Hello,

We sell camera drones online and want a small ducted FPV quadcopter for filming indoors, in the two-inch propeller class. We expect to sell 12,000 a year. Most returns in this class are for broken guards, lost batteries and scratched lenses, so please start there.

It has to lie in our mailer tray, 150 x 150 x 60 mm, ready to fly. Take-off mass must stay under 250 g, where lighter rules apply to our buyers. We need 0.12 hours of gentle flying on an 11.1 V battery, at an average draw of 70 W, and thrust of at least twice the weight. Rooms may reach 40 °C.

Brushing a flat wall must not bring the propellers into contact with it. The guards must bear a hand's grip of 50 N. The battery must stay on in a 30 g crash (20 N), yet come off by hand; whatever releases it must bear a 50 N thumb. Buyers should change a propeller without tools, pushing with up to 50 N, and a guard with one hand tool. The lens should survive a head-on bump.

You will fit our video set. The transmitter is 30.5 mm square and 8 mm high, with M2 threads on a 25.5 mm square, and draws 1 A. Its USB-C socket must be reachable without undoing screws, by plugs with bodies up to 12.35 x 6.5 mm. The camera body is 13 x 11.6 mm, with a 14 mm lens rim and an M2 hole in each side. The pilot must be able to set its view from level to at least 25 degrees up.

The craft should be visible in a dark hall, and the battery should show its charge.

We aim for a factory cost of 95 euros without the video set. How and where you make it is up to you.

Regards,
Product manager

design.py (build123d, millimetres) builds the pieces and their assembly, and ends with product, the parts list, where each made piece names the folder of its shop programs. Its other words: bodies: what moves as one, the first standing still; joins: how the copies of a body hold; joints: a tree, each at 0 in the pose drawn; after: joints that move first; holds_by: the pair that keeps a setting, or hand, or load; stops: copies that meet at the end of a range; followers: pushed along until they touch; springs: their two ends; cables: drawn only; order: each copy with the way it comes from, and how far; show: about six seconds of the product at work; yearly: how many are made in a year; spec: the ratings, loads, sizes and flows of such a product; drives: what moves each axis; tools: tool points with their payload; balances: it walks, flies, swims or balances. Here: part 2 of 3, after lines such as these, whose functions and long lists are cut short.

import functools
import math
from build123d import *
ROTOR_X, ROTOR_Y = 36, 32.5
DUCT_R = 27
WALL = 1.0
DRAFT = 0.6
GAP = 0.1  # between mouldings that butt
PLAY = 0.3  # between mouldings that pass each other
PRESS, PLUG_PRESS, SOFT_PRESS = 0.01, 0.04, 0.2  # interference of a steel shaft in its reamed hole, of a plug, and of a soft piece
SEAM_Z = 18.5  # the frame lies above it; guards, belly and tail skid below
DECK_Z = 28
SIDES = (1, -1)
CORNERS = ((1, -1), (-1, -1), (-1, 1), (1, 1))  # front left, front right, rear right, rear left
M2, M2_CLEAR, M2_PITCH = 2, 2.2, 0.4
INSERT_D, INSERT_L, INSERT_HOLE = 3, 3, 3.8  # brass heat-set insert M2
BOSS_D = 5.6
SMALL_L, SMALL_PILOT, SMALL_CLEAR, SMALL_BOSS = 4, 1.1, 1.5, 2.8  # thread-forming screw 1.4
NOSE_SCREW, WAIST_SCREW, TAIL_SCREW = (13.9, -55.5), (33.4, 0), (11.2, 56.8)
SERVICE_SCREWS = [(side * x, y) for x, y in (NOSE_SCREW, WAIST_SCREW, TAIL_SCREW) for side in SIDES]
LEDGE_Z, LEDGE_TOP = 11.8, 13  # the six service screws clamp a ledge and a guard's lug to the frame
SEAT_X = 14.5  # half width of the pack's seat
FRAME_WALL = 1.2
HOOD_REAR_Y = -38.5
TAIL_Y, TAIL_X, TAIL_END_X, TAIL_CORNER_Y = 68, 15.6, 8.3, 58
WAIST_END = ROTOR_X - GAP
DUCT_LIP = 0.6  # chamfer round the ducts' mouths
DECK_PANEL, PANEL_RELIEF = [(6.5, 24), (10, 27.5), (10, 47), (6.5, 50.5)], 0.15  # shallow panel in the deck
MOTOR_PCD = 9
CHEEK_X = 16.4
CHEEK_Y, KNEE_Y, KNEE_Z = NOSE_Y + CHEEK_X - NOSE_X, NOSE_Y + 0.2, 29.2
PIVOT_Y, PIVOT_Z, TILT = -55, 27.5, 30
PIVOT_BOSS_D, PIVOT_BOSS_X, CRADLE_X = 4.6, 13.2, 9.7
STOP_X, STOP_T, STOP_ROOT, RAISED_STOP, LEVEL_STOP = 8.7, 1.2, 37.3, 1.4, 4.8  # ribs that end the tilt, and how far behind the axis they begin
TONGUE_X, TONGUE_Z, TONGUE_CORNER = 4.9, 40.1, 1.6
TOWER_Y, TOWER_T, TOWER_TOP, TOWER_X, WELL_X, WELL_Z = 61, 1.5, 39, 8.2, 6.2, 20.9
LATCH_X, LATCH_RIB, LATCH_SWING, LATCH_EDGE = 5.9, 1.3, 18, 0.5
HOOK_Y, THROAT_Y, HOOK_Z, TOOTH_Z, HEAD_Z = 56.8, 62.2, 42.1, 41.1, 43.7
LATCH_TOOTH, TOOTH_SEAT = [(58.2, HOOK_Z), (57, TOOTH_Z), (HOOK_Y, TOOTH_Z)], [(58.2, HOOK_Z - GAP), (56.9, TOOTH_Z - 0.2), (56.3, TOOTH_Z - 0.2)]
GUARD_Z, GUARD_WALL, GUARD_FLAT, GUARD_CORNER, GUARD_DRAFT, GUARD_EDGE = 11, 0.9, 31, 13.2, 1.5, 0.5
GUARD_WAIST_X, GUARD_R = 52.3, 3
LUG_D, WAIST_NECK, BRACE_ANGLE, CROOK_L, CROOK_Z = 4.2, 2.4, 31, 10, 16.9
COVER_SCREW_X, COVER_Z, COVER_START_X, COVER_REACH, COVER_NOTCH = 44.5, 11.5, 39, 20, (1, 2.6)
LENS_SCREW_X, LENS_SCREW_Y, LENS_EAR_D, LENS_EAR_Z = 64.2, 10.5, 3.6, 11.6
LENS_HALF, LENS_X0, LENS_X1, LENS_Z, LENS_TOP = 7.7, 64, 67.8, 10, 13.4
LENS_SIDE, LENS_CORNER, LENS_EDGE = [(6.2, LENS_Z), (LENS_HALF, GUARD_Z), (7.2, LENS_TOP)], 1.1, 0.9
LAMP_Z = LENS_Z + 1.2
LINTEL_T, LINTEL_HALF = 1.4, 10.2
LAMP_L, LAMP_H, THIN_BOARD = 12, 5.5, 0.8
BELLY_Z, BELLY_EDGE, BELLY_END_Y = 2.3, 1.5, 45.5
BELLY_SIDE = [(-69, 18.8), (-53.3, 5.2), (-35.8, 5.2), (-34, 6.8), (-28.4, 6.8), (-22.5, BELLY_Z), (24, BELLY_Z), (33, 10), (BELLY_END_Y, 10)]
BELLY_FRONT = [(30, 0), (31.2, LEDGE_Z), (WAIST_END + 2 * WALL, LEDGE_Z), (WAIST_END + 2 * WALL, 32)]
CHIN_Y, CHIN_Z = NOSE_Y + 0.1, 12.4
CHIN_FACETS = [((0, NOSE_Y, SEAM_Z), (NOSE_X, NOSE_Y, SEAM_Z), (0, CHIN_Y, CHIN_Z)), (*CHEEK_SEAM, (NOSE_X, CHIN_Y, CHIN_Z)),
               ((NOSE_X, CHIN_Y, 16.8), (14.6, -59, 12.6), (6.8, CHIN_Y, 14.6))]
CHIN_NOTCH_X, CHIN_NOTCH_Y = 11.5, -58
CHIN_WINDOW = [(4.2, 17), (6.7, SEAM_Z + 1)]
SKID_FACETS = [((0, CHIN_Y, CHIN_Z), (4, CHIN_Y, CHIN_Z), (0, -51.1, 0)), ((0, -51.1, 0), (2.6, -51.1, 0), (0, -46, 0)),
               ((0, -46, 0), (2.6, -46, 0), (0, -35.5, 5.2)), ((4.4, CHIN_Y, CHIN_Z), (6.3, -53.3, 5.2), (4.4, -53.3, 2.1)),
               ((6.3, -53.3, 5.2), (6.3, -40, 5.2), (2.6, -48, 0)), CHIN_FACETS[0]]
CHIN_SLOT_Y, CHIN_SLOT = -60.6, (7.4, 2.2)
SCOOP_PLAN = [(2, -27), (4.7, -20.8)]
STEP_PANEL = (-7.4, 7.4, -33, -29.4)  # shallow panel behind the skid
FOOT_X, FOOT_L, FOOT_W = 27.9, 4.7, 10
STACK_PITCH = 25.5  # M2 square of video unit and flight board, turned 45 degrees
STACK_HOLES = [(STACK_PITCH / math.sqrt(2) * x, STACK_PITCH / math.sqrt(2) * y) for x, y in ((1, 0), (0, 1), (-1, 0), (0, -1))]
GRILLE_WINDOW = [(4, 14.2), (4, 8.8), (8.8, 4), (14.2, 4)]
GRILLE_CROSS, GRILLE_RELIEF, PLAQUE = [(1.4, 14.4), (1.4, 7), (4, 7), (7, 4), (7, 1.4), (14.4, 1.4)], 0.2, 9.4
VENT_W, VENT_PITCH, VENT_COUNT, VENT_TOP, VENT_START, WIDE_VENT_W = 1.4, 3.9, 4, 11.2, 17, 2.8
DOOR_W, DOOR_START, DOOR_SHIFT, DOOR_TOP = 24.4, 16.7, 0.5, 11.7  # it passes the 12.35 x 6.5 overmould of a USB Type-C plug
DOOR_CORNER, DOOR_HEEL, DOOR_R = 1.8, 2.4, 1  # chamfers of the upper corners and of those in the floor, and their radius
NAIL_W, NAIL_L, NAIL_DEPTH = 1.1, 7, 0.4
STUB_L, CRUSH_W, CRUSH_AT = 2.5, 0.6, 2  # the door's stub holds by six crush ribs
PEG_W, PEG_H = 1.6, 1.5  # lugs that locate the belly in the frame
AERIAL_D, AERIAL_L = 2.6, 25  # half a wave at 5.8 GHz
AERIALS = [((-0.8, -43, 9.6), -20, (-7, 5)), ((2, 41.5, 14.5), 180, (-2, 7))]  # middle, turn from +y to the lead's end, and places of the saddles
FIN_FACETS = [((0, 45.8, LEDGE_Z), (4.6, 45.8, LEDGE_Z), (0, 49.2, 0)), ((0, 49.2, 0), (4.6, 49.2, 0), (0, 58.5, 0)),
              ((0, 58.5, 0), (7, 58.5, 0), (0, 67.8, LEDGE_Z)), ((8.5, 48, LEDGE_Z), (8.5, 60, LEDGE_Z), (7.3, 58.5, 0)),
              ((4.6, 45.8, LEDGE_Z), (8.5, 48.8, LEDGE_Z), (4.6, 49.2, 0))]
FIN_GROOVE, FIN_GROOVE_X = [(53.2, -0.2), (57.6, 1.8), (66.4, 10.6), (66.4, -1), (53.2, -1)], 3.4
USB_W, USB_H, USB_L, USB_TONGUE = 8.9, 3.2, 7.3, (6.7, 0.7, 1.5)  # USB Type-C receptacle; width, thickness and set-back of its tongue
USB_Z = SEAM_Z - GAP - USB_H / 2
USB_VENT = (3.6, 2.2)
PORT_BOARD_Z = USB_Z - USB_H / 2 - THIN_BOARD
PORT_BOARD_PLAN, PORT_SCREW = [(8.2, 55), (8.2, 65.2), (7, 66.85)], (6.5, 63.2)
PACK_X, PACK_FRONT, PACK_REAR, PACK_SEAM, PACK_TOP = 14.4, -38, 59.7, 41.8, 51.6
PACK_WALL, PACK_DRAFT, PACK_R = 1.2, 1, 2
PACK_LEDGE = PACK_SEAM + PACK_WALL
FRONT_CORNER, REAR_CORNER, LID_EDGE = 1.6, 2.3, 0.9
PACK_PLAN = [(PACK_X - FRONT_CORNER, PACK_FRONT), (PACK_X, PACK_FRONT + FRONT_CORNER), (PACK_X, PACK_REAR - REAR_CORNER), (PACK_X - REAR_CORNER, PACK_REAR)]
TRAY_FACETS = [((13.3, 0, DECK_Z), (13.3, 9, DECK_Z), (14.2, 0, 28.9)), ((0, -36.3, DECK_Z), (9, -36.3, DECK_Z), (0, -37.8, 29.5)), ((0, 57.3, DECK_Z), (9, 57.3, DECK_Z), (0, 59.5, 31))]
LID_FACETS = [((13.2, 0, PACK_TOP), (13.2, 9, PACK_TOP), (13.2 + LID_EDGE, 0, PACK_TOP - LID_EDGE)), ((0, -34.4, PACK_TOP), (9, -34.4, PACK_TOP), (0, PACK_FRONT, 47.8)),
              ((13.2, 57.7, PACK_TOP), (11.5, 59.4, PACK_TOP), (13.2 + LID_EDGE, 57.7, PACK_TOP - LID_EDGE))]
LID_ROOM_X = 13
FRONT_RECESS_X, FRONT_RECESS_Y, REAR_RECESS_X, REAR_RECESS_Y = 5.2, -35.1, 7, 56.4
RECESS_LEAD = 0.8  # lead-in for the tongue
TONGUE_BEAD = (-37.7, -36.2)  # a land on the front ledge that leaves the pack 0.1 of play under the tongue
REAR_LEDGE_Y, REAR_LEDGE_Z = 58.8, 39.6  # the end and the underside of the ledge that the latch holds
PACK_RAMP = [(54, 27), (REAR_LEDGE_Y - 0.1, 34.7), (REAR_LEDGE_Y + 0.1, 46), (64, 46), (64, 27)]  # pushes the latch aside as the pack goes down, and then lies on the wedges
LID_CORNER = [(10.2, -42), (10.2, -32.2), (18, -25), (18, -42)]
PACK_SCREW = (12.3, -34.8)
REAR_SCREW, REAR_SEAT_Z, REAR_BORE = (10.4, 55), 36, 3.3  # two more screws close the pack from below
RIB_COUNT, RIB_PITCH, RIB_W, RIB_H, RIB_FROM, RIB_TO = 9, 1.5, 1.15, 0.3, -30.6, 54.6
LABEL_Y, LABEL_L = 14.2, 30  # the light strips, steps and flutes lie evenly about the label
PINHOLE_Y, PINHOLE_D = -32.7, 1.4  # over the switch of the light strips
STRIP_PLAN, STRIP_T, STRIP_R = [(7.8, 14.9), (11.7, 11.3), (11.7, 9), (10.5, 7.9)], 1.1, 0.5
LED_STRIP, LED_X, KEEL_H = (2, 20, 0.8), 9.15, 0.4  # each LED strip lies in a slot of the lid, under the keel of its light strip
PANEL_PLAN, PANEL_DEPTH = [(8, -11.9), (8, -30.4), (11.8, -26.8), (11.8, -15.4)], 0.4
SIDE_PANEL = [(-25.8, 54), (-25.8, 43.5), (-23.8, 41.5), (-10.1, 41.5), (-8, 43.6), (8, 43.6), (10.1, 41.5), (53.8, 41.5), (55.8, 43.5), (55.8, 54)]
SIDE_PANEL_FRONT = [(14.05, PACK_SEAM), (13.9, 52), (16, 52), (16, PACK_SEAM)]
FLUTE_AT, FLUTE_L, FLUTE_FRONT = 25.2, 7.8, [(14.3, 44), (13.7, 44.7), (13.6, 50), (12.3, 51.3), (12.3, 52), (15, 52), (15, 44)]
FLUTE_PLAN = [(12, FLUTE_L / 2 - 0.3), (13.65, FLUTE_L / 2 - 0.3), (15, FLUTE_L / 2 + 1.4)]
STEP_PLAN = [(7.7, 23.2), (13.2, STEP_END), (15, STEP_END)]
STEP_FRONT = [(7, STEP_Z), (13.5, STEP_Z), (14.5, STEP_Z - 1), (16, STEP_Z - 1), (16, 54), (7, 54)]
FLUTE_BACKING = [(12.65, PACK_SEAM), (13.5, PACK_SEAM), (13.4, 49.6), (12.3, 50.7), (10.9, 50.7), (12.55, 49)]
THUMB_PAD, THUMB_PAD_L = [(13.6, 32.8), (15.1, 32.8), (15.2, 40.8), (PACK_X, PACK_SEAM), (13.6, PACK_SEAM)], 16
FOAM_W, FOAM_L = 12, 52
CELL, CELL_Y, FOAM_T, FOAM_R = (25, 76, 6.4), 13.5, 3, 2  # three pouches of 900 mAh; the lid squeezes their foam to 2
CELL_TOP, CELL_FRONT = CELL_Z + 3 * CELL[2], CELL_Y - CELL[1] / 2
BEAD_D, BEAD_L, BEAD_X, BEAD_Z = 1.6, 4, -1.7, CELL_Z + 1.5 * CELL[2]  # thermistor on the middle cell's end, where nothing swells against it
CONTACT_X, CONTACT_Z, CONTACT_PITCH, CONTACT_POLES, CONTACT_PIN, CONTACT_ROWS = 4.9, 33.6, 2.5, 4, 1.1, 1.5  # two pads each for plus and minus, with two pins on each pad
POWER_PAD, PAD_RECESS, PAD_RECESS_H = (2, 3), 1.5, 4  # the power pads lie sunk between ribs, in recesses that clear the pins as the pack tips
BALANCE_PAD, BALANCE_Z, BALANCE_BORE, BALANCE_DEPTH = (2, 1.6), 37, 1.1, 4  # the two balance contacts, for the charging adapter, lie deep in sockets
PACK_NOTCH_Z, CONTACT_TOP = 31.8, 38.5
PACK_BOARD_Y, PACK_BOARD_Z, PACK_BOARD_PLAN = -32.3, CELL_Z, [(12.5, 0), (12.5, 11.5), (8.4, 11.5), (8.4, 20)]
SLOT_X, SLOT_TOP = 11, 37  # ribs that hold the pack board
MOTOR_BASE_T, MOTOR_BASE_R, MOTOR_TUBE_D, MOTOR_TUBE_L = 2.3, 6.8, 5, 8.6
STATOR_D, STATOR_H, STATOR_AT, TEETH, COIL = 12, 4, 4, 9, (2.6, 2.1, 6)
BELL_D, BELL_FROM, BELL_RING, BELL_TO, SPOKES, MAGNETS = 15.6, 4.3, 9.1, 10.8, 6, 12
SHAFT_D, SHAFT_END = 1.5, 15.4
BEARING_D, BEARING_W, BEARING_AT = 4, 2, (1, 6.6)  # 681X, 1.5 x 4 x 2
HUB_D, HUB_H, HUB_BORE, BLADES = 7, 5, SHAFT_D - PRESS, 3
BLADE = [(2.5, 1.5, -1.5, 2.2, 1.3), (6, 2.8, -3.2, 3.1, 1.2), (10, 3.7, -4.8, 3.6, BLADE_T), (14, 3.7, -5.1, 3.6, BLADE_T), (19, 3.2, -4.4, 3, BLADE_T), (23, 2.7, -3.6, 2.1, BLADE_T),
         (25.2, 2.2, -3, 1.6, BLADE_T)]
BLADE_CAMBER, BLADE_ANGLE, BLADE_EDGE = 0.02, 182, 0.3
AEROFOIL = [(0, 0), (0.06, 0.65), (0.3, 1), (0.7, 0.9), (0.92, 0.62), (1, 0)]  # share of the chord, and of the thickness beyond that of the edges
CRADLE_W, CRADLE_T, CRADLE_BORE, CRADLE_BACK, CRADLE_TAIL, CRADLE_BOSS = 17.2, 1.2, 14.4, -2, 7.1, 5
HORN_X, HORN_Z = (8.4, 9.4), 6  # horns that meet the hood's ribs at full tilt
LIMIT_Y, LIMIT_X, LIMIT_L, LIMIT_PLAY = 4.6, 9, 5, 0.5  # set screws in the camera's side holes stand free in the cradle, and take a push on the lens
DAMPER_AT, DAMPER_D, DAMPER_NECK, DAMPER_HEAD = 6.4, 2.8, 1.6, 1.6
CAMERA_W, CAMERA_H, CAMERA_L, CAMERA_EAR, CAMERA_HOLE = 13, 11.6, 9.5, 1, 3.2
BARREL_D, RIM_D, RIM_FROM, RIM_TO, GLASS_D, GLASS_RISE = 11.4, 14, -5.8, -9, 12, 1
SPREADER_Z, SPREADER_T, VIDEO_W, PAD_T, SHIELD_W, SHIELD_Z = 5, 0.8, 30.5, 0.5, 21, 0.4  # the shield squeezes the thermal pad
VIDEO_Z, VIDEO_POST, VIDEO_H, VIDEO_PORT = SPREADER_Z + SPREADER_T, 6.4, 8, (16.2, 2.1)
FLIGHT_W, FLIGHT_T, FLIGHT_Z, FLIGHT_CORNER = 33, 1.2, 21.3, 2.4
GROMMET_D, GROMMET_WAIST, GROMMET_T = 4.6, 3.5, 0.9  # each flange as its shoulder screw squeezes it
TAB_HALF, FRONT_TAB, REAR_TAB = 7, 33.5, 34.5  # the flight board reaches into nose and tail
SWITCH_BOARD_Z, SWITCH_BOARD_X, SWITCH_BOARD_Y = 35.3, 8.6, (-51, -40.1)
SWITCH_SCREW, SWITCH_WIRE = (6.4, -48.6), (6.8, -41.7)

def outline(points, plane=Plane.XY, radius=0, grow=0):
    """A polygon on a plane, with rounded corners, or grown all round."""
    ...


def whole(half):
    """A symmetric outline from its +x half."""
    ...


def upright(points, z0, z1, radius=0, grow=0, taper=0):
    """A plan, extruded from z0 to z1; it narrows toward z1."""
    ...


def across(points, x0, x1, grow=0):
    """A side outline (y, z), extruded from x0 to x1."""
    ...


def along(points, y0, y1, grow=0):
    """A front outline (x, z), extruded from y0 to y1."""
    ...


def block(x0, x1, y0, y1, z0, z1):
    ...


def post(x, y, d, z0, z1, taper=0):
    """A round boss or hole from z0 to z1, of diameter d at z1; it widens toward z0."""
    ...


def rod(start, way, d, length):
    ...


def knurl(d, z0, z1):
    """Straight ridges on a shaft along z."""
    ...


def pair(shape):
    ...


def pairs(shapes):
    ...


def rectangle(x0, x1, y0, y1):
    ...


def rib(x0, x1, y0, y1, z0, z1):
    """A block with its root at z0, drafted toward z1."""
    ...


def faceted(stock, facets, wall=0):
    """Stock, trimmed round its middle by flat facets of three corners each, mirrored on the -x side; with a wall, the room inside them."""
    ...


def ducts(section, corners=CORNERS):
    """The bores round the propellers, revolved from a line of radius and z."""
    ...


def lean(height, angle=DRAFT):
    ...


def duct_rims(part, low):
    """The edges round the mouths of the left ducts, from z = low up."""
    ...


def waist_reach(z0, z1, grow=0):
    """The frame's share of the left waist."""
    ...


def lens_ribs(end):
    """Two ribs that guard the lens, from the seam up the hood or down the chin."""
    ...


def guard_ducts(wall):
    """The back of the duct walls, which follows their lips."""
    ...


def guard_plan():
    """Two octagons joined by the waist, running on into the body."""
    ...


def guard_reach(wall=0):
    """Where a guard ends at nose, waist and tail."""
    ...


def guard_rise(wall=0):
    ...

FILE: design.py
@functools.cache
def guard_room(wall=GUARD_WALL):
    """The channel in a guard's underside."""
    with BuildPart() as room:
        add(upright(guard_plan(), GUARD_Z - 1, SEAM_Z - wall * 1.25, GUARD_R, -wall, GUARD_DRAFT))
        add(guard_rise(wall * 1.25))
        add(guard_reach(wall), mode=Mode.INTERSECT)
        add(guard_ducts(wall), mode=Mode.SUBTRACT)
    return room.part


def lamp_window(play):
    """The notch for a lens in a guard's lower edge, about the middle of its flat."""
    _, (wide, low), (narrow, top) = LENS_SIDE
    with BuildPart() as window:
        extrude(outline(whole([(2 * wide - narrow, 2 * low - top), (narrow, top)]), Plane.YZ.offset(LENS_X0 + 1), LENS_CORNER, play), LENS_X1 - LENS_X0, dir=(1, 0, 0))
    return window.part


def lug_plans():
    """The necks from a guard to its three lugs."""
    return [(NOSE_SCREW, (CHEEK_X + 0.5, NOSE_SCREW[1]), 3.4), (TAIL_SCREW, (TAIL_X + 0.5, TAIL_SCREW[1] - 1.6), 2.6), (WAIST_SCREW, (COVER_SCREW_X, 0), WAIST_NECK)]


@functools.cache
def make_left_guard():
    """Two duct rings, round within and octagonal without, open underneath."""
    ceiling = SEAM_Z - WALL / 2
    bores = ducts([(DUCT_R - lean(2), GUARD_Z - 2), (DUCT_R + lean(12), GUARD_Z + 12)], CORNERS[::3])
    with BuildPart() as rise:
        add(guard_rise() - bores)
        chamfer(duct_rims(rise.part, SEAM_Z), DUCT_LIP)
    with BuildPart() as guard:
        add(upright(guard_plan(), GUARD_Z, SEAM_Z, GUARD_R, taper=GUARD_DRAFT))
        chamfer(guard.edges().group_by(Axis.Z)[-1], GUARD_EDGE)
        add(bores, mode=Mode.SUBTRACT)
        chamfer(duct_rims(guard.part, SEAM_Z), DUCT_LIP)
        add(rise.part)
        add(guard_reach(), mode=Mode.INTERSECT)
        add(guard_room(), mode=Mode.SUBTRACT)
        # lugs for the service screws
        for (x, y), (root_x, root_y), width in lug_plans():
            with BuildSketch(Plane.XY.offset(LEDGE_TOP)):
                with Locations((x, y)):
                    Circle(LUG_D / 2)
                with Locations(Pos((x + root_x) / 2, (y + root_y) / 2) * Rot(0, 0, math.degrees(math.atan2(root_y - y, root_x - x)))):
                    Rectangle(math.hypot(root_x - x, root_y - y), width)
            extrude(amount=SEAM_Z - LEDGE_TOP)
            add(post(x, y, M2_CLEAR, GUARD_Z, SEAM_Z), mode=Mode.SUBTRACT)
        add(block(ROTOR_X, COVER_SCREW_X, -WAIST_NECK / 2, WAIST_NECK / 2, LEDGE_TOP, 22) & guard_rise(WALL / 2))
        add(waist_reach(SEAM_Z, DECK_Z, GAP), mode=Mode.SUBTRACT)
        # boss of the waist cover
        add(post(COVER_SCREW_X, 0, BOSS_D, ceiling + 0.4, COVER_Z + WALL, DRAFT))
        add(post(COVER_SCREW_X, 0, INSERT_D, COVER_Z, ceiling), mode=Mode.SUBTRACT)
        for sy in SIDES:
            # lamp window and the bosses of its lens
            add(Pos(0, sy * ROTOR_Y) * lamp_window(GAP), mode=Mode.SUBTRACT)
            for y in (sy * ROTOR_Y - LENS_SCREW_Y, sy * ROTOR_Y + LENS_SCREW_Y):
                add(post(LENS_SCREW_X, y, SMALL_BOSS, ceiling, LENS_EAR_Z + WALL))
                add(block(LENS_SCREW_X, LENS_SCREW_X + 2, y - 0.6, y + 0.6, LENS_EAR_Z + WALL, ceiling - 0.3))
                add(post(LENS_SCREW_X, y, SMALL_PILOT, LENS_EAR_Z, ceiling - 0.9), mode=Mode.SUBTRACT)
            # brace from the cover's boss to the crook of the waist, and a thicker ceiling beyond it
            add(Pos(ROTOR_X, sy * ROTOR_Y) * Rot(0, 0, -sy * 45) * block(DUCT_R - 4, GUARD_FLAT + 3, -CROOK_L, CROOK_L, CROOK_Z, 22) & guard_room(GUARD_WALL / 2))
            add(Pos(COVER_SCREW_X, 0) * Rot(0, 0, sy * BRACE_ANGLE) * block(INSERT_D / 2 + 0.5, 12, -0.5, 0.5, COVER_Z + WALL + GAP, 22) & guard_room(GUARD_WALL / 2))
            # the wall over the lamp window takes the knocks, and is thicker
            lintel = ROTOR_X + GUARD_FLAT - LINTEL_T
            add(block(lintel, LENS_X1, sy * ROTOR_Y - LINTEL_HALF, sy * ROTOR_Y + LINTEL_HALF, LENS_TOP + GAP, SEAM_Z) & guard_room(GUARD_WALL / 2))
            # stiffener across the channel
            add(Pos(ROTOR_X, sy * ROTOR_Y) * Rot(0, 0, sy * 45) * block(DUCT_R + 0.6, GUARD_FLAT - 0.4, -0.4, 0.4, GUARD_Z + 0.5, ceiling - 0.3))
    return guard.part


def make_right_guard():
    with BuildPart() as guard:
        add(make_left_guard())
        mirror(about=Plane.YZ, mode=Mode.REPLACE)
    return guard.part


def make_waist_cover():
    """Y-shaped plate that shuts the lamp wires in a guard's channel."""
    with BuildPart() as cover:
        add(upright(guard_plan(), COVER_Z, COVER_Z + WALL, GUARD_R, -GUARD_WALL - 2 * GAP))
        add(block(COVER_START_X, 75, -COVER_REACH, COVER_REACH, 0, SEAM_Z), mode=Mode.INTERSECT)
        add([post(ROTOR_X, sy * ROTOR_Y, 2 * (DUCT_R + GUARD_WALL + 2 * GAP), 0, SEAM_Z) for sy in SIDES], mode=Mode.SUBTRACT)
        add(post(COVER_SCREW_X, 0, M2_CLEAR, 0, SEAM_Z), mode=Mode.SUBTRACT)
        depth, width = COVER_NOTCH
        add(block(ROTOR_X, COVER_START_X + depth, -width / 2, width / 2, 0, SEAM_Z), mode=Mode.SUBTRACT)
    return cover.part


def make_lens():
    """Rounded lamp cap and bumper that wraps the lower edge of a guard's outer flat, about the middle of that flat."""
    back = LENS_SCREW_X - LENS_EAR_D / 2
    with BuildPart() as lens:
        extrude(outline(whole(LENS_SIDE), Plane.YZ.offset(back), LENS_CORNER), LENS_X1 - back, dir=(1, 0, 0))
        fillet(lens.faces().sort_by(Axis.X)[-1].edges(), LENS_EDGE)
        # flange with a round ear at each end; it fills the guard's channel
        with BuildSketch(Plane.XY.offset(LENS_EAR_Z)), Locations((LENS_SCREW_X, 0)):
            SlotCenterToCenter(2 * LENS_SCREW_Y, LENS_EAR_D, rotation=90)
            with GridLocations(0, 2 * LENS_SCREW_Y, 1, 2):
                Circle(SMALL_CLEAR / 2, mode=Mode.SUBTRACT)
        extrude(amount=WALL)
        add(post(ROTOR_X, 0, 2 * (LENS_X0 - ROTOR_X + GAP), 0, SEAM_Z), mode=Mode.SUBTRACT)
        # slot of the lamp board, and room for its lamps
        add(block(back, LENS_X0 + THIN_BOARD, -LAMP_L / 2 - GAP, LAMP_L / 2 + GAP, LAMP_Z, SEAM_Z), mode=Mode.SUBTRACT)
        add(block(LENS_X0, LENS_X1 - 1.3, 1.5 - LAMP_L / 2, LAMP_L / 2 - 1.5, LAMP_Z, SEAM_Z), mode=Mode.SUBTRACT)
    return lens.part


# ======== Belly and tail ========

def belly_ducts(wall=0):
    top, knee = 32, BELLY_Z + BELLY_EDGE + 0.4 * wall
    bore = lambda z: DUCT_R + wall + lean(SEAM_Z - z)
    return ducts([(bore(knee) + BELLY_EDGE + 0.5, knee - BELLY_EDGE - 0.5), (bore(knee), knee), (bore(top), top)])

@functools.cache
def belly_body(wall=0):
    """The belly's outside, up past its rim; with a wall, the room inside."""
    top = 30 + bool(wall)
    end = BELLY_END_Y + 2 * bool(wall)
    with BuildPart() as body:
        add(across([(BELLY_SIDE[0][0], 40), *BELLY_SIDE[:-1], (end + wall, BELLY_SIDE[-1][1]), (end + wall, 40)], -40, 40, -wall))
        nose = faceted(block(-CHEEK_X - wall, CHEEK_X + wall, -70, -44, 0, top), CHIN_FACETS, wall)
        waist = along(whole(BELLY_FRONT), -45, end, -wall) & block(-WAIST_END - wall, WAIST_END + wall, -45, end, 0, top)
        add((nose + waist) - pair(block(TAIL_X + 5, 40, ROTOR_Y, 60, -1, 40)) - pair(block(TAIL_X + 5, 40, -60, -ROTOR_Y, -1, 40)), mode=Mode.INTERSECT)
        add(belly_ducts(wall), mode=Mode.SUBTRACT)
        add(faceted(block(-7, 7, -66, -35, -1, 15), SKID_FACETS, wall))
        add(pair(block(CHIN_NOTCH_X - wall, 20, CHIN_NOTCH_Y - wall, -44, 0, LEDGE_Z + 1.2 * wall)), mode=Mode.SUBTRACT)
        add(upright(whole(SCOOP_PLAN), 0, 9, grow=wall) & across([(-27.5, 6.8), (-22.5, 3.6), (-20.6, BELLY_Z), (-20.6, -2), (-27.5, -2)], -9, 9, wall), mode=Mode.SUBTRACT)
    return body.part


def vent(width):
    """A slot down the duct wall and on into the floor; its own +x points to the duct."""
    with BuildPart() as slot:
        extrude(outline(whole([(width / 2 + lean(VENT_TOP), 0), (width / 2, VENT_TOP)]), Plane.YZ.offset(VENT_START), 0.5), 8, dir=(1, 0, 0))
    return slot.part


def door_box(play=0):
    """The port door's outline, with cut and rounded corners; its own +x points to the rear left duct."""
    half, end = DOOR_W / 2, DOOR_START + 12
    front = whole([(half + lean(DOOR_TOP), -2), (half, DOOR_TOP - DOOR_CORNER), (half - DOOR_CORNER, DOOR_TOP)])
    plan = [(end + 2, half + 1), (DOOR_START + DOOR_HEEL + 1, half + 1), (DOOR_START, half - DOOR_HEEL)]
    with BuildPart() as box:
        extrude(outline(front, Plane.YZ.offset(DOOR_START), DOOR_R, -play), end - DOOR_START, dir=(1, 0, 0))
        add(upright([*plan, *((x, -y) for x, y in reversed(plan))], 0, SEAM_Z, DOOR_R, -play), mode=Mode.INTERSECT)
    return box.part.moved(Pos(0, DOOR_SHIFT))


def nail_notch(x0, x1, top):
    return block(x0, x1, DOOR_SHIFT - NAIL_L / 2, DOOR_SHIFT + NAIL_L / 2, 0, top)


def belly_openings():
    """The door's opening, and cooling slots toward the other three propellers."""
    openings = [Rot(0, 0, 45) * door_box()]
    for sx, sy in CORNERS[:3]:
        for k in range(VENT_COUNT):
            width = WIDE_VENT_W if (sx, sy, k) == (-1, -1, VENT_COUNT - 1) else VENT_W
            openings.append(Rot(0, 0, math.degrees(math.atan2(sy, sx))) * Pos(0, -sx * sy * ((k - 1.3) * VENT_PITCH + 1.5 * (width - VENT_W))) * vent(width))
    return openings


def aerial_places():
    """An aerial's own +z points to the end where its lead leaves."""
    return [Pos(middle) * Rot(0, 0, turn) * Rot(-90, 0, 0) for middle, turn, _ in AERIALS]


@functools.cache
def make_belly():
    """Lower body with chin, cheeks, skid, feet, grille and cooling slots."""
    floor = BELLY_Z + WALL
    with BuildPart() as belly:
        add(belly_body())
        add(pair(upright([(FOOT_X + sx * FOOT_L / 2, sy * FOOT_W / 2) for sx, sy in CORNERS], floor - 0.5, 0, taper=6)))
        add(belly_body(WALL), mode=Mode.SUBTRACT)
        add(block(-40, 40, -70, 60, SEAM_Z, 40), mode=Mode.SUBTRACT)
        # chin: camera window, lens ribs and air slot
        add(along(whole(CHIN_WINDOW), -70, CHEEK_Y - 2), mode=Mode.SUBTRACT)
        add(lens_ribs(CHIN_Z))
        with BuildSketch():
            with Locations((0, CHIN_SLOT_Y)):
                RectangleRounded(*CHIN_SLOT, 0.5)
        extrude(amount=14, mode=Mode.SUBTRACT)
        # ledges of the service screws
        add(pair(block(31, WAIST_END, -4.8, 4.8, LEDGE_Z + 0.5, LEDGE_TOP)))
        add(pairs([block(CHIN_NOTCH_X, 20, CHEEK_Y - GAP, CHEEK_Y + 2, LEDGE_TOP, 30), post(*NOSE_SCREW, LUG_D + 2 * GAP, SEAM_Z + 1, LEDGE_TOP, DRAFT)]), mode=Mode.SUBTRACT)
        add([post(x, y, M2_CLEAR, LEDGE_Z - 0.5, SEAM_Z) for x, y in SERVICE_SCREWS[:4]], mode=Mode.SUBTRACT)
        add(block(*STEP_PANEL, BELLY_Z, BELLY_SIDE[3][1] + PANEL_RELIEF), mode=Mode.SUBTRACT)
        # grille
        with BuildSketch(Plane.XY.offset(BELLY_Z)):
            Polygon(*whole([*GRILLE_CROSS, *((x, -y) for x, y in reversed(GRILLE_CROSS))])[::-1], align=None)
            RectangleRounded(PLAQUE, PLAQUE, 2.6, mode=Mode.SUBTRACT)
        extrude(amount=GRILLE_RELIEF, mode=Mode.SUBTRACT)
        add([upright([(sx * x, sy * y) for x, y in GRILLE_WINDOW], 0, floor + 1, 0.3) for sx, sy in CORNERS], mode=Mode.SUBTRACT)
        for x, y in STACK_HOLES:
            add(post(x, y, BOSS_D, floor - 0.5, SPREADER_Z))
            add(post(x, y, M2_CLEAR, 0, SPREADER_Z), mode=Mode.SUBTRACT)
        add([*belly_openings(), Rot(0, 0, 45) * nail_notch(DOOR_START - NAIL_W, DOOR_START + 1, BELLY_Z + NAIL_DEPTH)], mode=Mode.SUBTRACT)
        # locating lugs and the saddles of the aerials
        neck = ROTOR_X - DUCT_R - FRAME_WALL - 2 * GAP
        for sy, low in ((-1, 7.3), (1, 10.3)):
            add(pair(rib(neck - 1, neck + 0.8, sy * ROTOR_Y - PEG_W / 2, sy * ROTOR_Y + PEG_W / 2, low, SEAM_Z + PEG_H) - block(neck, SEAT_X, -TAIL_Y, TAIL_Y, SEAM_Z, DECK_Z)))
        for (middle, turn, steps), place in zip(AERIALS, aerial_places()):
            saddles = [Pos(*middle[:2]) * Rot(0, 0, turn) * rib(-2.4, 2.4, step - 0.6, step + 0.6, 0, middle[2]) & belly_body(WALL / 2) for step in steps]
            add([saddle - place * rod((0, 0, -AERIAL_L), (0, 0, 1), AERIAL_D + 0.06, 2 * AERIAL_L) for saddle in saddles])
    return belly.part


def make_port_door():
    """Soft door in the belly's rear left wall; the crush ribs of its stub hold in the video unit's socket."""
    reach, z = VIDEO_PORT[0], VIDEO_Z + VIDEO_PORT[1]
    with BuildPart() as door:
        add(Rot(0, 0, -45) * (belly_body() - belly_body(WALL)))
        add(door_box(GAP), mode=Mode.INTERSECT)
        shell_w, shell_h = USB_W - 0.6, USB_H - 0.6
        with BuildSketch(Plane.YZ.offset(reach - STUB_L)):
            with Locations((0, z)):
                SlotOverall(shell_w - 2 * GAP, shell_h - 2 * GAP)
                Rectangle(shell_w + SOFT_PRESS, CRUSH_W)
                with GridLocations(2 * CRUSH_AT, 0, 2, 1):
                    Rectangle(CRUSH_W, shell_h + SOFT_PRESS)
        extrude(amount=10)
        width, thick, _ = USB_TONGUE
        add(block(reach - 3, reach - 1, -width / 2 - GAP, width / 2 + GAP, z - thick / 2 - GAP, z + thick / 2 + GAP), mode=Mode.SUBTRACT)  # room for the tongue
        add([Rot(0, 0, -45) * bore for bore in belly_ducts()], mode=Mode.SUBTRACT)
        add(nail_notch(DOOR_START, DOOR_START + NAIL_W, BELLY_Z + 2), mode=Mode.SUBTRACT)
    return door.part


@functools.cache
def tail_body(wall=0):
    """The tail skid's outside; with a wall, the room inside."""
    start = BELLY_END_Y + GAP - 2 * wall
    plan = upright(whole([(TAIL_X, 40), (TAIL_X, TAIL_CORNER_Y), (TAIL_END_X, TAIL_Y)]), SEAM_Z + wall, -2, grow=-wall, taper=DRAFT)
    with BuildPart() as body:
        add(plan)
        add(block(-20, 20, start, 70, LEDGE_Z + 1.2 * wall, 30), mode=Mode.INTERSECT)
        add(belly_ducts(wall), mode=Mode.SUBTRACT)
        fin = faceted(block(-10, 10, 40, 70, -1, LEDGE_Z + 1.2 * wall), FIN_FACETS, wall) & plan
        add(fin - across(FIN_GROOVE, -FIN_GROOVE_X - wall, FIN_GROOVE_X + wall, wall))
    return body.part


def make_tail_skid():
    with BuildPart() as tail:
        add(tail_body())
        add(tail_body(WALL), mode=Mode.SUBTRACT)
        add(pair(block(TAIL_X - 2.4, 20, 52.2, TAIL_CORNER_Y - 0.4, LEDGE_TOP, 20)), mode=Mode.SUBTRACT)  # way for the guards' lugs
        add([post(x, y, M2_CLEAR, LEDGE_Z - 0.5, SEAM_Z) for x, y in SERVICE_SCREWS[4:]], mode=Mode.SUBTRACT)
        with BuildSketch(Plane.XZ.offset(-TAIL_Y - 1)):
            with Locations((0, USB_Z + 2)):
                RectangleRounded(USB_W + PLAY, USB_H + 4 + PLAY, USB_H / 2)
            with Locations((0, USB_Z - USB_H / 2)):
                Rectangle(USB_VENT[0], 2 * USB_VENT[1])
        extrude(amount=2.5, mode=Mode.SUBTRACT)
        # bosses of the port board
        add(pair(post(*PORT_SCREW, SMALL_BOSS, 0, PORT_BOARD_Z, DRAFT) & tail_body(WALL / 2)))
        add(pair(post(*PORT_SCREW, SMALL_PILOT, PORT_BOARD_Z - 3.8, SEAM_Z)), mode=Mode.SUBTRACT)
    return tail.part


# ======== Pack ========

@functools.cache
def tray_body(wall=0):
    with BuildPart() as body:
        add(faceted(upright(whole(PACK_PLAN), PACK_SEAM + wall, DECK_Z + wall, PACK_R, -wall, PACK_DRAFT), TRAY_FACETS, wall))
        add(across(PACK_RAMP, -PACK_X, PACK_X, wall) & rib(-REAR_RECESS_X - 0.3 - wall, REAR_RECESS_X + 0.3 + wall, CELL_Y, TAIL_Y, DECK_Z - 3, PACK_TOP), mode=Mode.SUBTRACT)
    return body.part


def recess_leads(low, top=PACK_TOP):
    """Chamfers at the mouth of the front recess."""
    x, y = FRONT_RECESS_X, PACK_FRONT + RECESS_LEAD + 2 * GAP
    return pair(upright([(x - 1, y + 1), (x - 1, y - 2), (x + 2, y - 2)], top, low, taper=DRAFT))


def make_pack_tray():
    with BuildPart() as tray:
        add(tray_body())
        add(tray_body(PACK_WALL), mode=Mode.SUBTRACT)
        pad_plan = [(PACK_X - 1, -THUMB_PAD_L / 2 - 1), (PACK_X + 2, 2 - THUMB_PAD_L / 2), (PACK_X + 2, THUMB_PAD_L / 2 - 2), (PACK_X - 1, THUMB_PAD_L / 2 + 1)]
        add(pair(along(THUMB_PAD, -THUMB_PAD_L, THUMB_PAD_L) & upright(pad_plan, PACK_SEAM, DECK_Z, taper=DRAFT)))
        add(block(-REAR_RECESS_X - GAP, REAR_RECESS_X + GAP, REAR_RECESS_Y, TOWER_Y, REAR_LEDGE_Z - GAP, 45), mode=Mode.SUBTRACT)
        add(block(-FRONT_RECESS_X - GAP, FRONT_RECESS_X + GAP, -40, PACK_FRONT + 1.5, PACK_NOTCH_Z, 45), mode=Mode.SUBTRACT)
        add(recess_leads(PACK_NOTCH_Z, PACK_SEAM), mode=Mode.SUBTRACT)
        # screw columns, the slots of the board and the cells' front stop
        add(pair(post(*PACK_SCREW, SMALL_BOSS + 0.4, DECK_Z + 0.5, PACK_SEAM, DRAFT) & tray_body(WALL / 2)))
        add(pair(post(*PACK_SCREW, SMALL_PILOT, PACK_SEAM - 3.8, 45)), mode=Mode.SUBTRACT)
        x, y = REAR_SCREW
        column = post(x, y, REAR_BORE + 2 * WALL, DECK_Z + 0.5, REAR_SEAT_Z + PACK_WALL, DRAFT) + rib(REAR_RECESS_X, PACK_X + 1, y - 1, TOWER_Y, DECK_Z + 0.5, REAR_SEAT_Z + PACK_WALL)
        add(pair(column & tray_body(WALL / 2)))
        add(pairs([post(*REAR_SCREW, REAR_BORE, DECK_Z - 1, REAR_SEAT_Z, DRAFT), post(*REAR_SCREW, SMALL_CLEAR, REAR_SEAT_Z, PACK_SEAM)]), mode=Mode.SUBTRACT)
        front, rear = PACK_BOARD_Y - PLAY / 2, PACK_BOARD_Y + THIN_BOARD + PLAY / 2
        add(pairs([rib(SLOT_X, PACK_X, y0, y1, DECK_Z + 0.7, SLOT_TOP) & tray_body(WALL / 2) for y0, y1 in ((front - 1.6, front), (rear, rear + 1.4))]))
        stop = CELL_FRONT - 0.5
        add(pair(rib(10, PACK_X, stop - 1.3, stop, DECK_Z + 0.7, PACK_SEAM - 2) & tray_body(WALL / 2)))
    return tray.part


@functools.cache
def lid_body(wall=0):
    with BuildPart() as body:
        add(faceted(upright(whole(PACK_PLAN), PACK_SEAM - wall, PACK_TOP - wall, PACK_R, -wall, PACK_DRAFT), LID_FACETS, wall))
        add(pair(upright(LID_CORNER, 54, PACK_LEDGE - (4 if wall else 0), grow=wall + GAP, taper=DRAFT)), mode=Mode.SUBTRACT)
        add(upright(rectangle(-REAR_RECESS_X, REAR_RECESS_X, REAR_RECESS_Y, 64), 54, 38, 0.6, wall + 0.15, DRAFT), mode=Mode.SUBTRACT)
        add(upright(rectangle(-FRONT_RECESS_X, FRONT_RECESS_X, -42, FRONT_RECESS_Y), 54, 38, grow=wall + 0.15, taper=DRAFT), mode=Mode.SUBTRACT)
        step = along(STEP_FRONT, PACK_FRONT, PACK_REAR, wall) & upright(about_label(STEP_PLAN), 56, PACK_SEAM, grow=wall)
        add(pair(step), mode=Mode.SUBTRACT)
    return body.part


def about_label(half):
    """An outline on the lid from its rear half, whose y counts from the middle of the label."""
    return [*((x, LABEL_Y + y) for x, y in half), *((x, LABEL_Y - y) for x, y in reversed(half))]


def make_pack_lid():
    """Ribbed lid with stepped and panelled sides, and the ledges that the hood's tongue and the latch hold."""
    ledge, (slot_w, slot_l, _) = TONGUE_Z - PLAY, LED_STRIP
    with BuildPart() as lid:
        add(lid_body())
        add(lid_body(PACK_WALL) & rib(-LID_ROOM_X, LID_ROOM_X, PACK_FRONT, PACK_REAR, PACK_SEAM - 1, PACK_TOP), mode=Mode.SUBTRACT)
        add(pair(upright(LID_CORNER, PACK_TOP + 0.2, PACK_TOP - LID_EDGE, grow=LID_EDGE + 0.2, taper=45)), mode=Mode.SUBTRACT)
        # front ledge
        add(block(-FRONT_RECESS_X - PACK_WALL, FRONT_RECESS_X + PACK_WALL, PACK_FRONT + PACK_WALL + 2 * GAP, FRONT_RECESS_Y + PACK_WALL, ledge - 1.1, PACK_SEAM))
        add(block(-FRONT_RECESS_X, FRONT_RECESS_X, PACK_FRONT + GAP, FRONT_RECESS_Y, ledge - 1.1, ledge))
        add(block(-FRONT_RECESS_X, FRONT_RECESS_X, -42, FRONT_RECESS_Y, ledge, 45), mode=Mode.SUBTRACT)
        add(recess_leads(ledge), mode=Mode.SUBTRACT)
        add(across([(TONGUE_BEAD[0], ledge), (TONGUE_BEAD[0] + 0.6, TONGUE_Z - GAP), (TONGUE_BEAD[1], TONGUE_Z - GAP), (TONGUE_BEAD[1] + 0.2, ledge)], 1 - TONGUE_X, TONGUE_X - 1))
        # rear ledge; it locates the lid in the tray's notch
        add(block(-REAR_RECESS_X - WALL, REAR_RECESS_X + WALL, REAR_RECESS_Y - PACK_WALL, REAR_LEDGE_Y - PACK_WALL - 2 * GAP, REAR_LEDGE_Z, PACK_SEAM))
        add(block(-REAR_RECESS_X, REAR_RECESS_X, REAR_RECESS_Y, REAR_LEDGE_Y, REAR_LEDGE_Z, PACK_SEAM))
        add(across([*TOOTH_SEAT, (TOOTH_SEAT[-1][0], HOOK_Z - GAP)], -LATCH_X - 0.4, LATCH_X + 0.4) - block(-PACK_X, PACK_X, 0, REAR_RECESS_Y + GAP, 0, PACK_TOP), mode=Mode.SUBTRACT)
        # posts of the rear screws, each tied to the recess's wall
        x, y = REAR_SCREW
        add(pairs([post(x, y, SMALL_BOSS + 0.4, PACK_TOP - WALL / 2, REAR_SEAT_Z + PACK_WALL, DRAFT), rib(REAR_RECESS_X - WALL, x, y - 0.2, y + 1.2, PACK_TOP - WALL / 2, REAR_LEDGE_Z)]))
        add(pair(post(x, y, SMALL_PILOT, REAR_SEAT_Z, REAR_SEAT_Z + PACK_WALL + 3.8)), mode=Mode.SUBTRACT)
        # ribs, label field and front panels
        with BuildSketch(Plane.XY.offset(PACK_TOP)), Locations((0, (RIB_FROM + RIB_TO) / 2)), GridLocations(RIB_PITCH, 0, RIB_COUNT, 1):
            SlotOverall(RIB_TO - RIB_FROM, RIB_W, rotation=90)
        extrude(amount=RIB_H, taper=20)
        add(upright(rectangle(-RIB_PITCH - RIB_W / 2, RIB_PITCH + RIB_W / 2, LABEL_Y - LABEL_L / 2, LABEL_Y + LABEL_L / 2), PACK_TOP, PACK_TOP + RIB_H, taper=20))
        add(pair(upright(PANEL_PLAN, PACK_TOP - PACK_WALL - PANEL_DEPTH, PACK_TOP - WALL, grow=WALL) & lid_body(WALL / 2)))
        add(pair(upright(PANEL_PLAN, PACK_TOP - PANEL_DEPTH, 54, 0.4)), mode=Mode.SUBTRACT)
        # the long panel in each side, with a flute at each end of the step
        add(pair(across(SIDE_PANEL, LID_ROOM_X, PACK_X + 1) & along(SIDE_PANEL_FRONT, PACK_FRONT, PACK_REAR)), mode=Mode.SUBTRACT)
        for y in (LABEL_Y - FLUTE_AT, LABEL_Y + FLUTE_AT):
            add(pair(along(FLUTE_BACKING, PACK_FRONT, PACK_REAR) & rib(0, PACK_X, y - FLUTE_L / 2 - WALL, y + FLUTE_L / 2 + WALL, PACK_TOP, PACK_SEAM)))
            bevelled = upright([*((x, y + half) for x, half in FLUTE_PLAN), *((x, y - half) for x, half in reversed(FLUTE_PLAN))], PACK_SEAM, PACK_TOP + 1)
            add(pair(along(FLUTE_FRONT, PACK_FRONT, PACK_REAR) & bevelled), mode=Mode.SUBTRACT)
        # slots of the light strips, pinhole and screw holes
        add(pair(upright(about_label([(LED_X - slot_w / 2, slot_l / 2), (LED_X + slot_w / 2, slot_l / 2)]), CELL_TOP, PACK_TOP, grow=GAP)), mode=Mode.SUBTRACT)
        add([post(0, PINHOLE_Y, PINHOLE_D, PACK_TOP - 2, PACK_TOP + 1), *pair(post(*PACK_SCREW, SMALL_CLEAR, PACK_SEAM - 1, PACK_LEDGE + 1))], mode=Mode.SUBTRACT)
    return lid.part


def make_light_strip():
    """Smoked light guide on the lid's step, about the middle of the label; its keel locates it in the slot."""
    width, length, _ = LED_STRIP
    with BuildPart() as strip:
        add(upright([(x, y - LABEL_Y) for x, y in reversed(about_label(STRIP_PLAN))], 0, STRIP_T, STRIP_R, taper=12))
        with Locations((LED_X, 0, 0)):
            Box(width, length, KEEL_H, align=(Align.CENTER, Align.CENTER, Align.MAX))
    return strip.part


def make_led_strip():
    with BuildPart() as strip:
        Box(*LED_STRIP, align=(Align.CENTER, Align.CENTER, Align.MAX))
    return strip.part


def make_cell():
    with BuildPart() as cell:
        Box(*CELL, align=(Align.CENTER, Align.CENTER, Align.MIN))
        fillet(cell.edges().filter_by(Axis.Y), 1.2)
    return cell.part


def make_foam_pad():
    """Holds the cells down and leaves them room to swell; drawn free"""
    with BuildPart() as pad:
        with BuildSketch():
            RectangleRounded(FOAM_W, FOAM_L, FOAM_R)
        extrude(amount=FOAM_T)
    return pad.part


def make_pack_contacts():
    """Bought block on the pack board's face, with four sunk pads and two shrouded sockets; its own +z points forward."""
    depth = PACK_BOARD_Y - PACK_FRONT - 2 * GAP
    with BuildPart() as contacts:
        add(block(-CONTACT_X - 0.2, CONTACT_X + 0.2, PACK_NOTCH_Z + GAP - CONTACT_Z, CONTACT_TOP - CONTACT_Z, 0, depth))
        with BuildSketch(Plane.XY.offset(depth)), GridLocations(CONTACT_PITCH, 0, CONTACT_POLES, 1):
            Rectangle(POWER_PAD[0], PAD_RECESS_H)
        extrude(amount=-PAD_RECESS, mode=Mode.SUBTRACT)
        with Locations((0, BALANCE_Z - CONTACT_Z, depth)), GridLocations(CONTACT_PITCH, 0, 2, 1):
            Hole(BALANCE_BORE / 2, BALANCE_DEPTH)
    return contacts.part


def make_thermistor():
    with BuildPart() as bead:
        Cylinder(BEAD_D / 2, BEAD_L)
        fillet(bead.edges().filter_by(GeomType.CIRCLE), 0.5)
    return bead.part


def make_spring_contacts():
    """Bought right-angle block of spring pins under the switch board, as the pack presses them, 2.1 short of their free length."""
    with BuildPart() as contacts:
        add(block(-CONTACT_X, CONTACT_X, HOOD_REAR_Y - 4, HOOD_REAR_Y, PACK_NOTCH_Z + GAP, SWITCH_BOARD_Z))
        with BuildSketch(Plane.XZ.offset(-HOOD_REAR_Y)):
            with Locations((0, CONTACT_Z)), GridLocations(CONTACT_PITCH, CONTACT_ROWS, CONTACT_POLES, 2):
                Circle(CONTACT_PIN / 2)
        extrude(amount=HOOD_REAR_Y - PACK_FRONT - 2 * GAP - PAD_RECESS)
    return contacts.part


# ======== Rotors ========

def blade_line(station, hand):
    """Leading end, middle and trailing end of a section's camber line."""
    r, lead, trail, rise, _ = station
    middle = HUB_H / 2 + BLADE_CAMBER * (lead - trail)
    return [Vector(r, hand * lead, (HUB_H + rise) / 2), Vector(r, hand * (lead + trail) / 2, middle), Vector(r, hand * trail, (HUB_H - rise) / 2)]


def blade_section(station, hand):
    """An aerofoil, thickest at three tenths of its chord, with a land at each edge."""
    lead, middle, trail = blade_line(station, hand)
    camber, steep = Edge.make_three_point_arc(lead, middle, trail), (lead - trail).length / abs(lead.Y - trail.Y)
    back, face = ([camber @ t + Vector(0, 0, way * steep * (BLADE_EDGE + (station[-1] - BLADE_EDGE) * share) / 2) for t, share in AEROFOIL] for way in SIDES)
    with BuildLine() as section:
        Spline(*back)
        Line(back[-1], face[-1])
        Spline(*reversed(face))
        Line(face[0], back[0])
    return Face(section.wire())


def propeller(hand):
    """Three blades; hand 1 turns anticlockwise, seen from above."""
    with BuildPart() as blade:
        loft([blade_section(station, hand) for station in BLADE])
    with BuildPart() as prop:
        with BuildSketch():
            Circle(HUB_D / 2)
        extrude(amount=HUB_H, taper=DRAFT)
        with PolarLocations(0, BLADES):
            add(blade.part)
        Cylinder(HUB_BORE / 2, 3 * HUB_H, mode=Mode.SUBTRACT)
        with Locations((0, 0, HUB_H)):  # lead-in for the shaft
            Cone(HUB_BORE / 2 - 0.1, HUB_BORE / 2 + 0.3, 0.4, align=(Align.CENTER, Align.CENTER, Align.MAX), mode=Mode.SUBTRACT)
    return prop.part


def make_anticlockwise_propeller():
    return propeller(1)


def make_clockwise_propeller():
    return propeller(-1)

def make_motor_base():
    """The motor's parts stand on its mounting face, with the shaft along +z."""
    with BuildPart() as base:
        with BuildSketch():
            Circle(MOTOR_BASE_R)
            with PolarLocations(MOTOR_BASE_R + 1.2, 3, 60):
                Circle(3.8, mode=Mode.SUBTRACT)
            with PolarLocations(MOTOR_PCD / 2, 3):
                Circle(M2 / 2, mode=Mode.SUBTRACT)
        extrude(amount=MOTOR_BASE_T)
        add(post(0, 0, MOTOR_TUBE_D, 0, MOTOR_TUBE_L))
        add(post(0, 0, BEARING_D - 1, 0, MOTOR_TUBE_L), mode=Mode.SUBTRACT)
        add([post(0, 0, BEARING_D, 0, BEARING_AT[0] + BEARING_W), post(0, 0, BEARING_D, BEARING_AT[1], MOTOR_TUBE_L)], mode=Mode.SUBTRACT)
    return base.part


def coil_places():
    return [Rot(0, 0, 360 * k / TEETH) * Pos(MOTOR_TUBE_D / 2 + 0.45 + COIL[0] / 2, 0, STATOR_AT + STATOR_H / 2) for k in range(TEETH)]


def make_motor_stator():
    with BuildPart() as stator:
        with BuildSketch(Plane.XY.offset(STATOR_AT)):
            Circle(STATOR_D / 2)
            Circle(STATOR_D / 2 - 0.35, mode=Mode.SUBTRACT)
            with PolarLocations(STATOR_D / 2, TEETH, 180 / TEETH):
                Rectangle(2, 0.8, mode=Mode.SUBTRACT)
            Circle(MOTOR_TUBE_D / 2 + 0.4)
            with PolarLocations(STATOR_D / 2 - 1.9, TEETH):
                Rectangle(3.4, 0.9)
            Circle(MOTOR_TUBE_D / 2, mode=Mode.SUBTRACT)
        extrude(amount=STATOR_H)
    return stator.part


def make_motor_windings():
    """Nine coils, and the ring of wire that links them."""
    with BuildPart() as coil:
        with BuildSketch(Plane.YZ):
            RectangleRounded(COIL[1], COIL[2], 0.9)
            Rectangle(0.9, STATOR_H, mode=Mode.SUBTRACT)
        extrude(amount=COIL[0] / 2, both=True)
    with BuildPart() as windings:
        add([place * coil.part for place in coil_places()])
        add(post(0, 0, MOTOR_TUBE_D + 1.4, STATOR_AT - 0.7, STATOR_AT - 0.2) - post(0, 0, MOTOR_TUBE_D + 0.3, 0, MOTOR_TUBE_L))
    return windings.part


def make_motor_bell():
    """Spoked bell with flux ring and twelve magnets."""
    r = BELL_D / 2
    with BuildPart() as bell:
        revolve(outline([(r, BELL_FROM), (r, BELL_RING), (r - 1, BELL_RING + 0.9), (3, BELL_TO), (SHAFT_D / 2, BELL_TO), (SHAFT_D / 2, MOTOR_TUBE_L), (1.1, MOTOR_TUBE_L),
                         (1.1, BELL_RING), (2.4, BELL_RING + 0.6), (r - 1.4, BELL_RING + 0.1), (r - 0.6, BELL_RING - 0.5), (r - 0.6, BELL_FROM)], Plane.XZ), Axis.Z)
        with BuildSketch(Plane.XY.offset(BELL_RING - 0.2)):
            Circle(r - 1.2)
            Circle(3.2, mode=Mode.SUBTRACT)
            with PolarLocations(r / 2, SPOKES):
                Rectangle(r, 1.1, mode=Mode.SUBTRACT)
        extrude(amount=3, mode=Mode.SUBTRACT)
        with BuildSketch(Plane.XY.offset(BELL_FROM)):
            Circle(r - 0.5)
            Circle(STATOR_D / 2 + 0.25, mode=Mode.SUBTRACT)
            with PolarLocations(r - 1, MAGNETS):
                Rectangle(2, 0.6, mode=Mode.SUBTRACT)
        extrude(amount=STATOR_H)
    return bell.part


def make_motor_shaft():
    """Shaft with its retaining clip, knurled where the propeller sits."""
    with BuildPart() as shaft:
        add(post(0, 0, SHAFT_D, 0, SHAFT_END))
        chamfer(shaft.edges().group_by(Axis.Z)[-1], 0.2)
        add(knurl(SHAFT_D, BELL_TO + 0.6, SHAFT_END - 1))
        add(post(0, 0, 2.6, BEARING_AT[0] - 0.35, BEARING_AT[0] - 0.05))
    return shaft.part


def make_motor_bearing():
    with BuildPart() as bearing:
        with BuildSketch():
            Circle(BEARING_D / 2)
            Circle(SHAFT_D / 2 + 0.02, mode=Mode.SUBTRACT)
        extrude(amount=BEARING_W)
    return bearing.part


# ======== Camera ========

def damper_places():
    return [(sx * DAMPER_AT, sz * DAMPER_AT) for sx, sz in CORNERS]


def make_cradle():
    """Tilting frame round the lens, with an ear on each side for pivot, limit screw and tilt stops."""
    inner, front, tilt = CRADLE_BORE / 2, CRADLE_BACK - CRADLE_T, math.radians(TILT)
    horn = [((RAISED_STOP - z * math.sin(tilt)) / math.cos(tilt), z) for z in (CRADLE_BOSS / 2 - 0.3, HORN_Z)]  # upright at full tilt
    with BuildPart() as cradle:
        with BuildSketch(Plane.XZ.offset(-CRADLE_BACK)):
            RectangleRounded(CRADLE_W, CRADLE_W, CRADLE_W / 2 - DAMPER_AT)
            Circle(inner, mode=Mode.SUBTRACT)
            with Locations(*damper_places()):
                Circle(DAMPER_NECK / 2, mode=Mode.SUBTRACT)
        extrude(amount=CRADLE_T)
        for start in (inner, -CRADLE_X):
            for end, taper in ((front, 0), (CRADLE_TAIL, DRAFT)):
                with BuildSketch(Plane.XZ.offset(-CRADLE_BOSS / 2)), Locations((start, 0)):
                    Rectangle(CRADLE_X - inner, CRADLE_BOSS, align=(Align.MIN, Align.CENTER))
                extrude(amount=CRADLE_BOSS / 2 - end, taper=taper)
        add([rod((-CRADLE_W, y, 0), (1, 0, 0), size, 2 * CRADLE_W) for y, size in ((0, INSERT_D), (LIMIT_Y, M2 + 2 * LIMIT_PLAY))], mode=Mode.SUBTRACT)
        add(pair(across([*horn, (front, HORN_Z), (front, horn[0][1])], *HORN_X)))
    return cradle.part


def make_damper():
    """Silicone mount; one head is pulled through the cradle, the other through the camera's ear."""
    r, neck, front = DAMPER_D / 2, DAMPER_NECK / 2, CRADLE_BACK - CRADLE_T
    with BuildPart() as damper:
        with BuildSketch(Plane.XZ):
            with BuildLine():
                ThreePointArc((0, front - DAMPER_HEAD), (r * 0.7, front - DAMPER_HEAD * 0.75), (r, front))
                Polyline((r, front), (neck, front), (neck, CRADLE_BACK), (r - 0.2, CRADLE_BACK))
                ThreePointArc((r - 0.2, CRADLE_BACK), (r + 0.1, CRADLE_BACK / 2), (r - 0.2, 0))
                Polyline((r - 0.2, 0), (neck, 0), (neck, CAMERA_EAR), (r - 0.2, CAMERA_EAR), (neck - 0.2, CAMERA_EAR + 1.4), (0, CAMERA_EAR + 1.4), (0, front - DAMPER_HEAD))
            make_face()
        revolve(axis=Axis.Z)
    return damper.part


def make_camera():
    with BuildPart() as camera:
        with BuildSketch(Plane.XZ):
            RectangleRounded(CAMERA_W, CAMERA_H, 1)
            with Locations(*damper_places()):
                Circle(DAMPER_D / 2 + 0.4, mode=Mode.SUBTRACT)
        extrude(amount=-CAMERA_L)
        with BuildSketch(Plane.XZ):
            with GridLocations(0, 2 * DAMPER_AT, 1, 2):
                SlotCenterToCenter(2 * DAMPER_AT, DAMPER_D + 1)
            with Locations(*damper_places()):
                Circle(DAMPER_NECK / 2, mode=Mode.SUBTRACT)
        extrude(amount=-CAMERA_EAR)
        revolve(outline([(0, 0), (BARREL_D / 2, 0), (BARREL_D / 2, RIM_FROM + 0.8), (RIM_D / 2, RIM_FROM), (RIM_D / 2, RIM_TO + 0.4), (RIM_D / 2 - 0.4, RIM_TO),
                         (GLASS_D / 2, RIM_TO), (GLASS_D / 2, RIM_TO + 1), (0, RIM_TO + 1)]), Axis.Y)
        add(pair(rod((CAMERA_W / 2, LIMIT_Y, 0), (-1, 0, 0), M2, CAMERA_HOLE)), mode=Mode.SUBTRACT)
    return camera.part


def make_camera_glass():
    with BuildPart() as glass:
        with BuildSketch():
            with BuildLine():
                RadiusArc((0, RIM_TO - GLASS_RISE), (GLASS_D / 2, RIM_TO), -(GLASS_D ** 2 / 4 + GLASS_RISE ** 2) / (2 * GLASS_RISE))
                Polyline((GLASS_D / 2, RIM_TO), (GLASS_D / 2, RIM_TO + 1), (0, RIM_TO + 1), (0, RIM_TO - GLASS_RISE))
            make_face()
        revolve(axis=Axis.Y)
    return glass.part


# ======== Boards and electric parts ========

def plate(points, thickness, holes=()):
    """A bare board, with holes of x, y and diameter."""
    with BuildPart() as board:
        add(upright(points, 0, thickness, BOARD_CORNER))
        for x, y, d in holes:
            add(post(x, y, d, 0, thickness), mode=Mode.SUBTRACT)
    return board.part


def flight_plan():
    """A square with two corners cut, and a tab on each of the others."""
    side, root = TAB_HALF / math.sqrt(2), HALF_FLIGHT - TAB_HALF * math.sqrt(2)
    half = lambda tab: [(HALF_FLIGHT - FLIGHT_CORNER, -HALF_FLIGHT), (HALF_FLIGHT, FLIGHT_CORNER - HALF_FLIGHT), (HALF_FLIGHT, root),
                        (tab / math.sqrt(2) + side, tab / math.sqrt(2) - side), (tab / math.sqrt(2) - side, tab / math.sqrt(2) + side), (root, HALF_FLIGHT)]
    return [*half(REAR_TAB), *((-x, -y) for x, y in half(FRONT_TAB))]


HALF_FLIGHT, BOARD_CORNER = FLIGHT_W / 2, 0.6
# Outline, thickness and mounting holes of each board
BOARDS = {
    "flight": (flight_plan(), FLIGHT_T, [(sx * STACK_PITCH / 2, sy * STACK_PITCH / 2, GROMMET_WAIST) for sx, sy in CORNERS]),
    "switch": (rectangle(-SWITCH_BOARD_X, SWITCH_BOARD_X, *SWITCH_BOARD_Y), THIN_BOARD, [(side * SWITCH_SCREW[0], SWITCH_SCREW[1], SMALL_CLEAR) for side in SIDES]),
    "pack": (whole(PACK_BOARD_PLAN), THIN_BOARD, []),
    "port": (whole(PORT_BOARD_PLAN), THIN_BOARD, [(side * PORT_SCREW[0], PORT_SCREW[1], SMALL_CLEAR) for side in SIDES]),
    "lamp": (rectangle(-LAMP_L / 2, LAMP_L / 2, 0, LAMP_H), THIN_BOARD, []),
}


def make_flight_board():
    return plate(*BOARDS["flight"])


def make_switch_board():
    return plate(*BOARDS["switch"])


def make_pack_board():
    return plate(*BOARDS["pack"])


def make_port_board():
    return plate(*BOARDS["port"])


def make_lamp_board():
    return plate(*BOARDS["lamp"])


def make_heat_spreader():
    """Aluminium plate between the video unit and the grille"""
    with BuildPart() as spreader:
        with BuildSketch():
            RectangleRounded(VIDEO_W, VIDEO_W, (VIDEO_W - STACK_PITCH) / 2)
            with GridLocations(STACK_PITCH, STACK_PITCH, 2, 2):
                Circle(M2_CLEAR / 2, mode=Mode.SUBTRACT)
        extrude(amount=SPREADER_T)
    return spreader.part


def make_thermal_pad():
    with BuildPart() as pad:
        add(block(-SHIELD_W / 2, SHIELD_W / 2, -SHIELD_W / 2, SHIELD_W / 2, 0, PAD_T))
    return pad.part
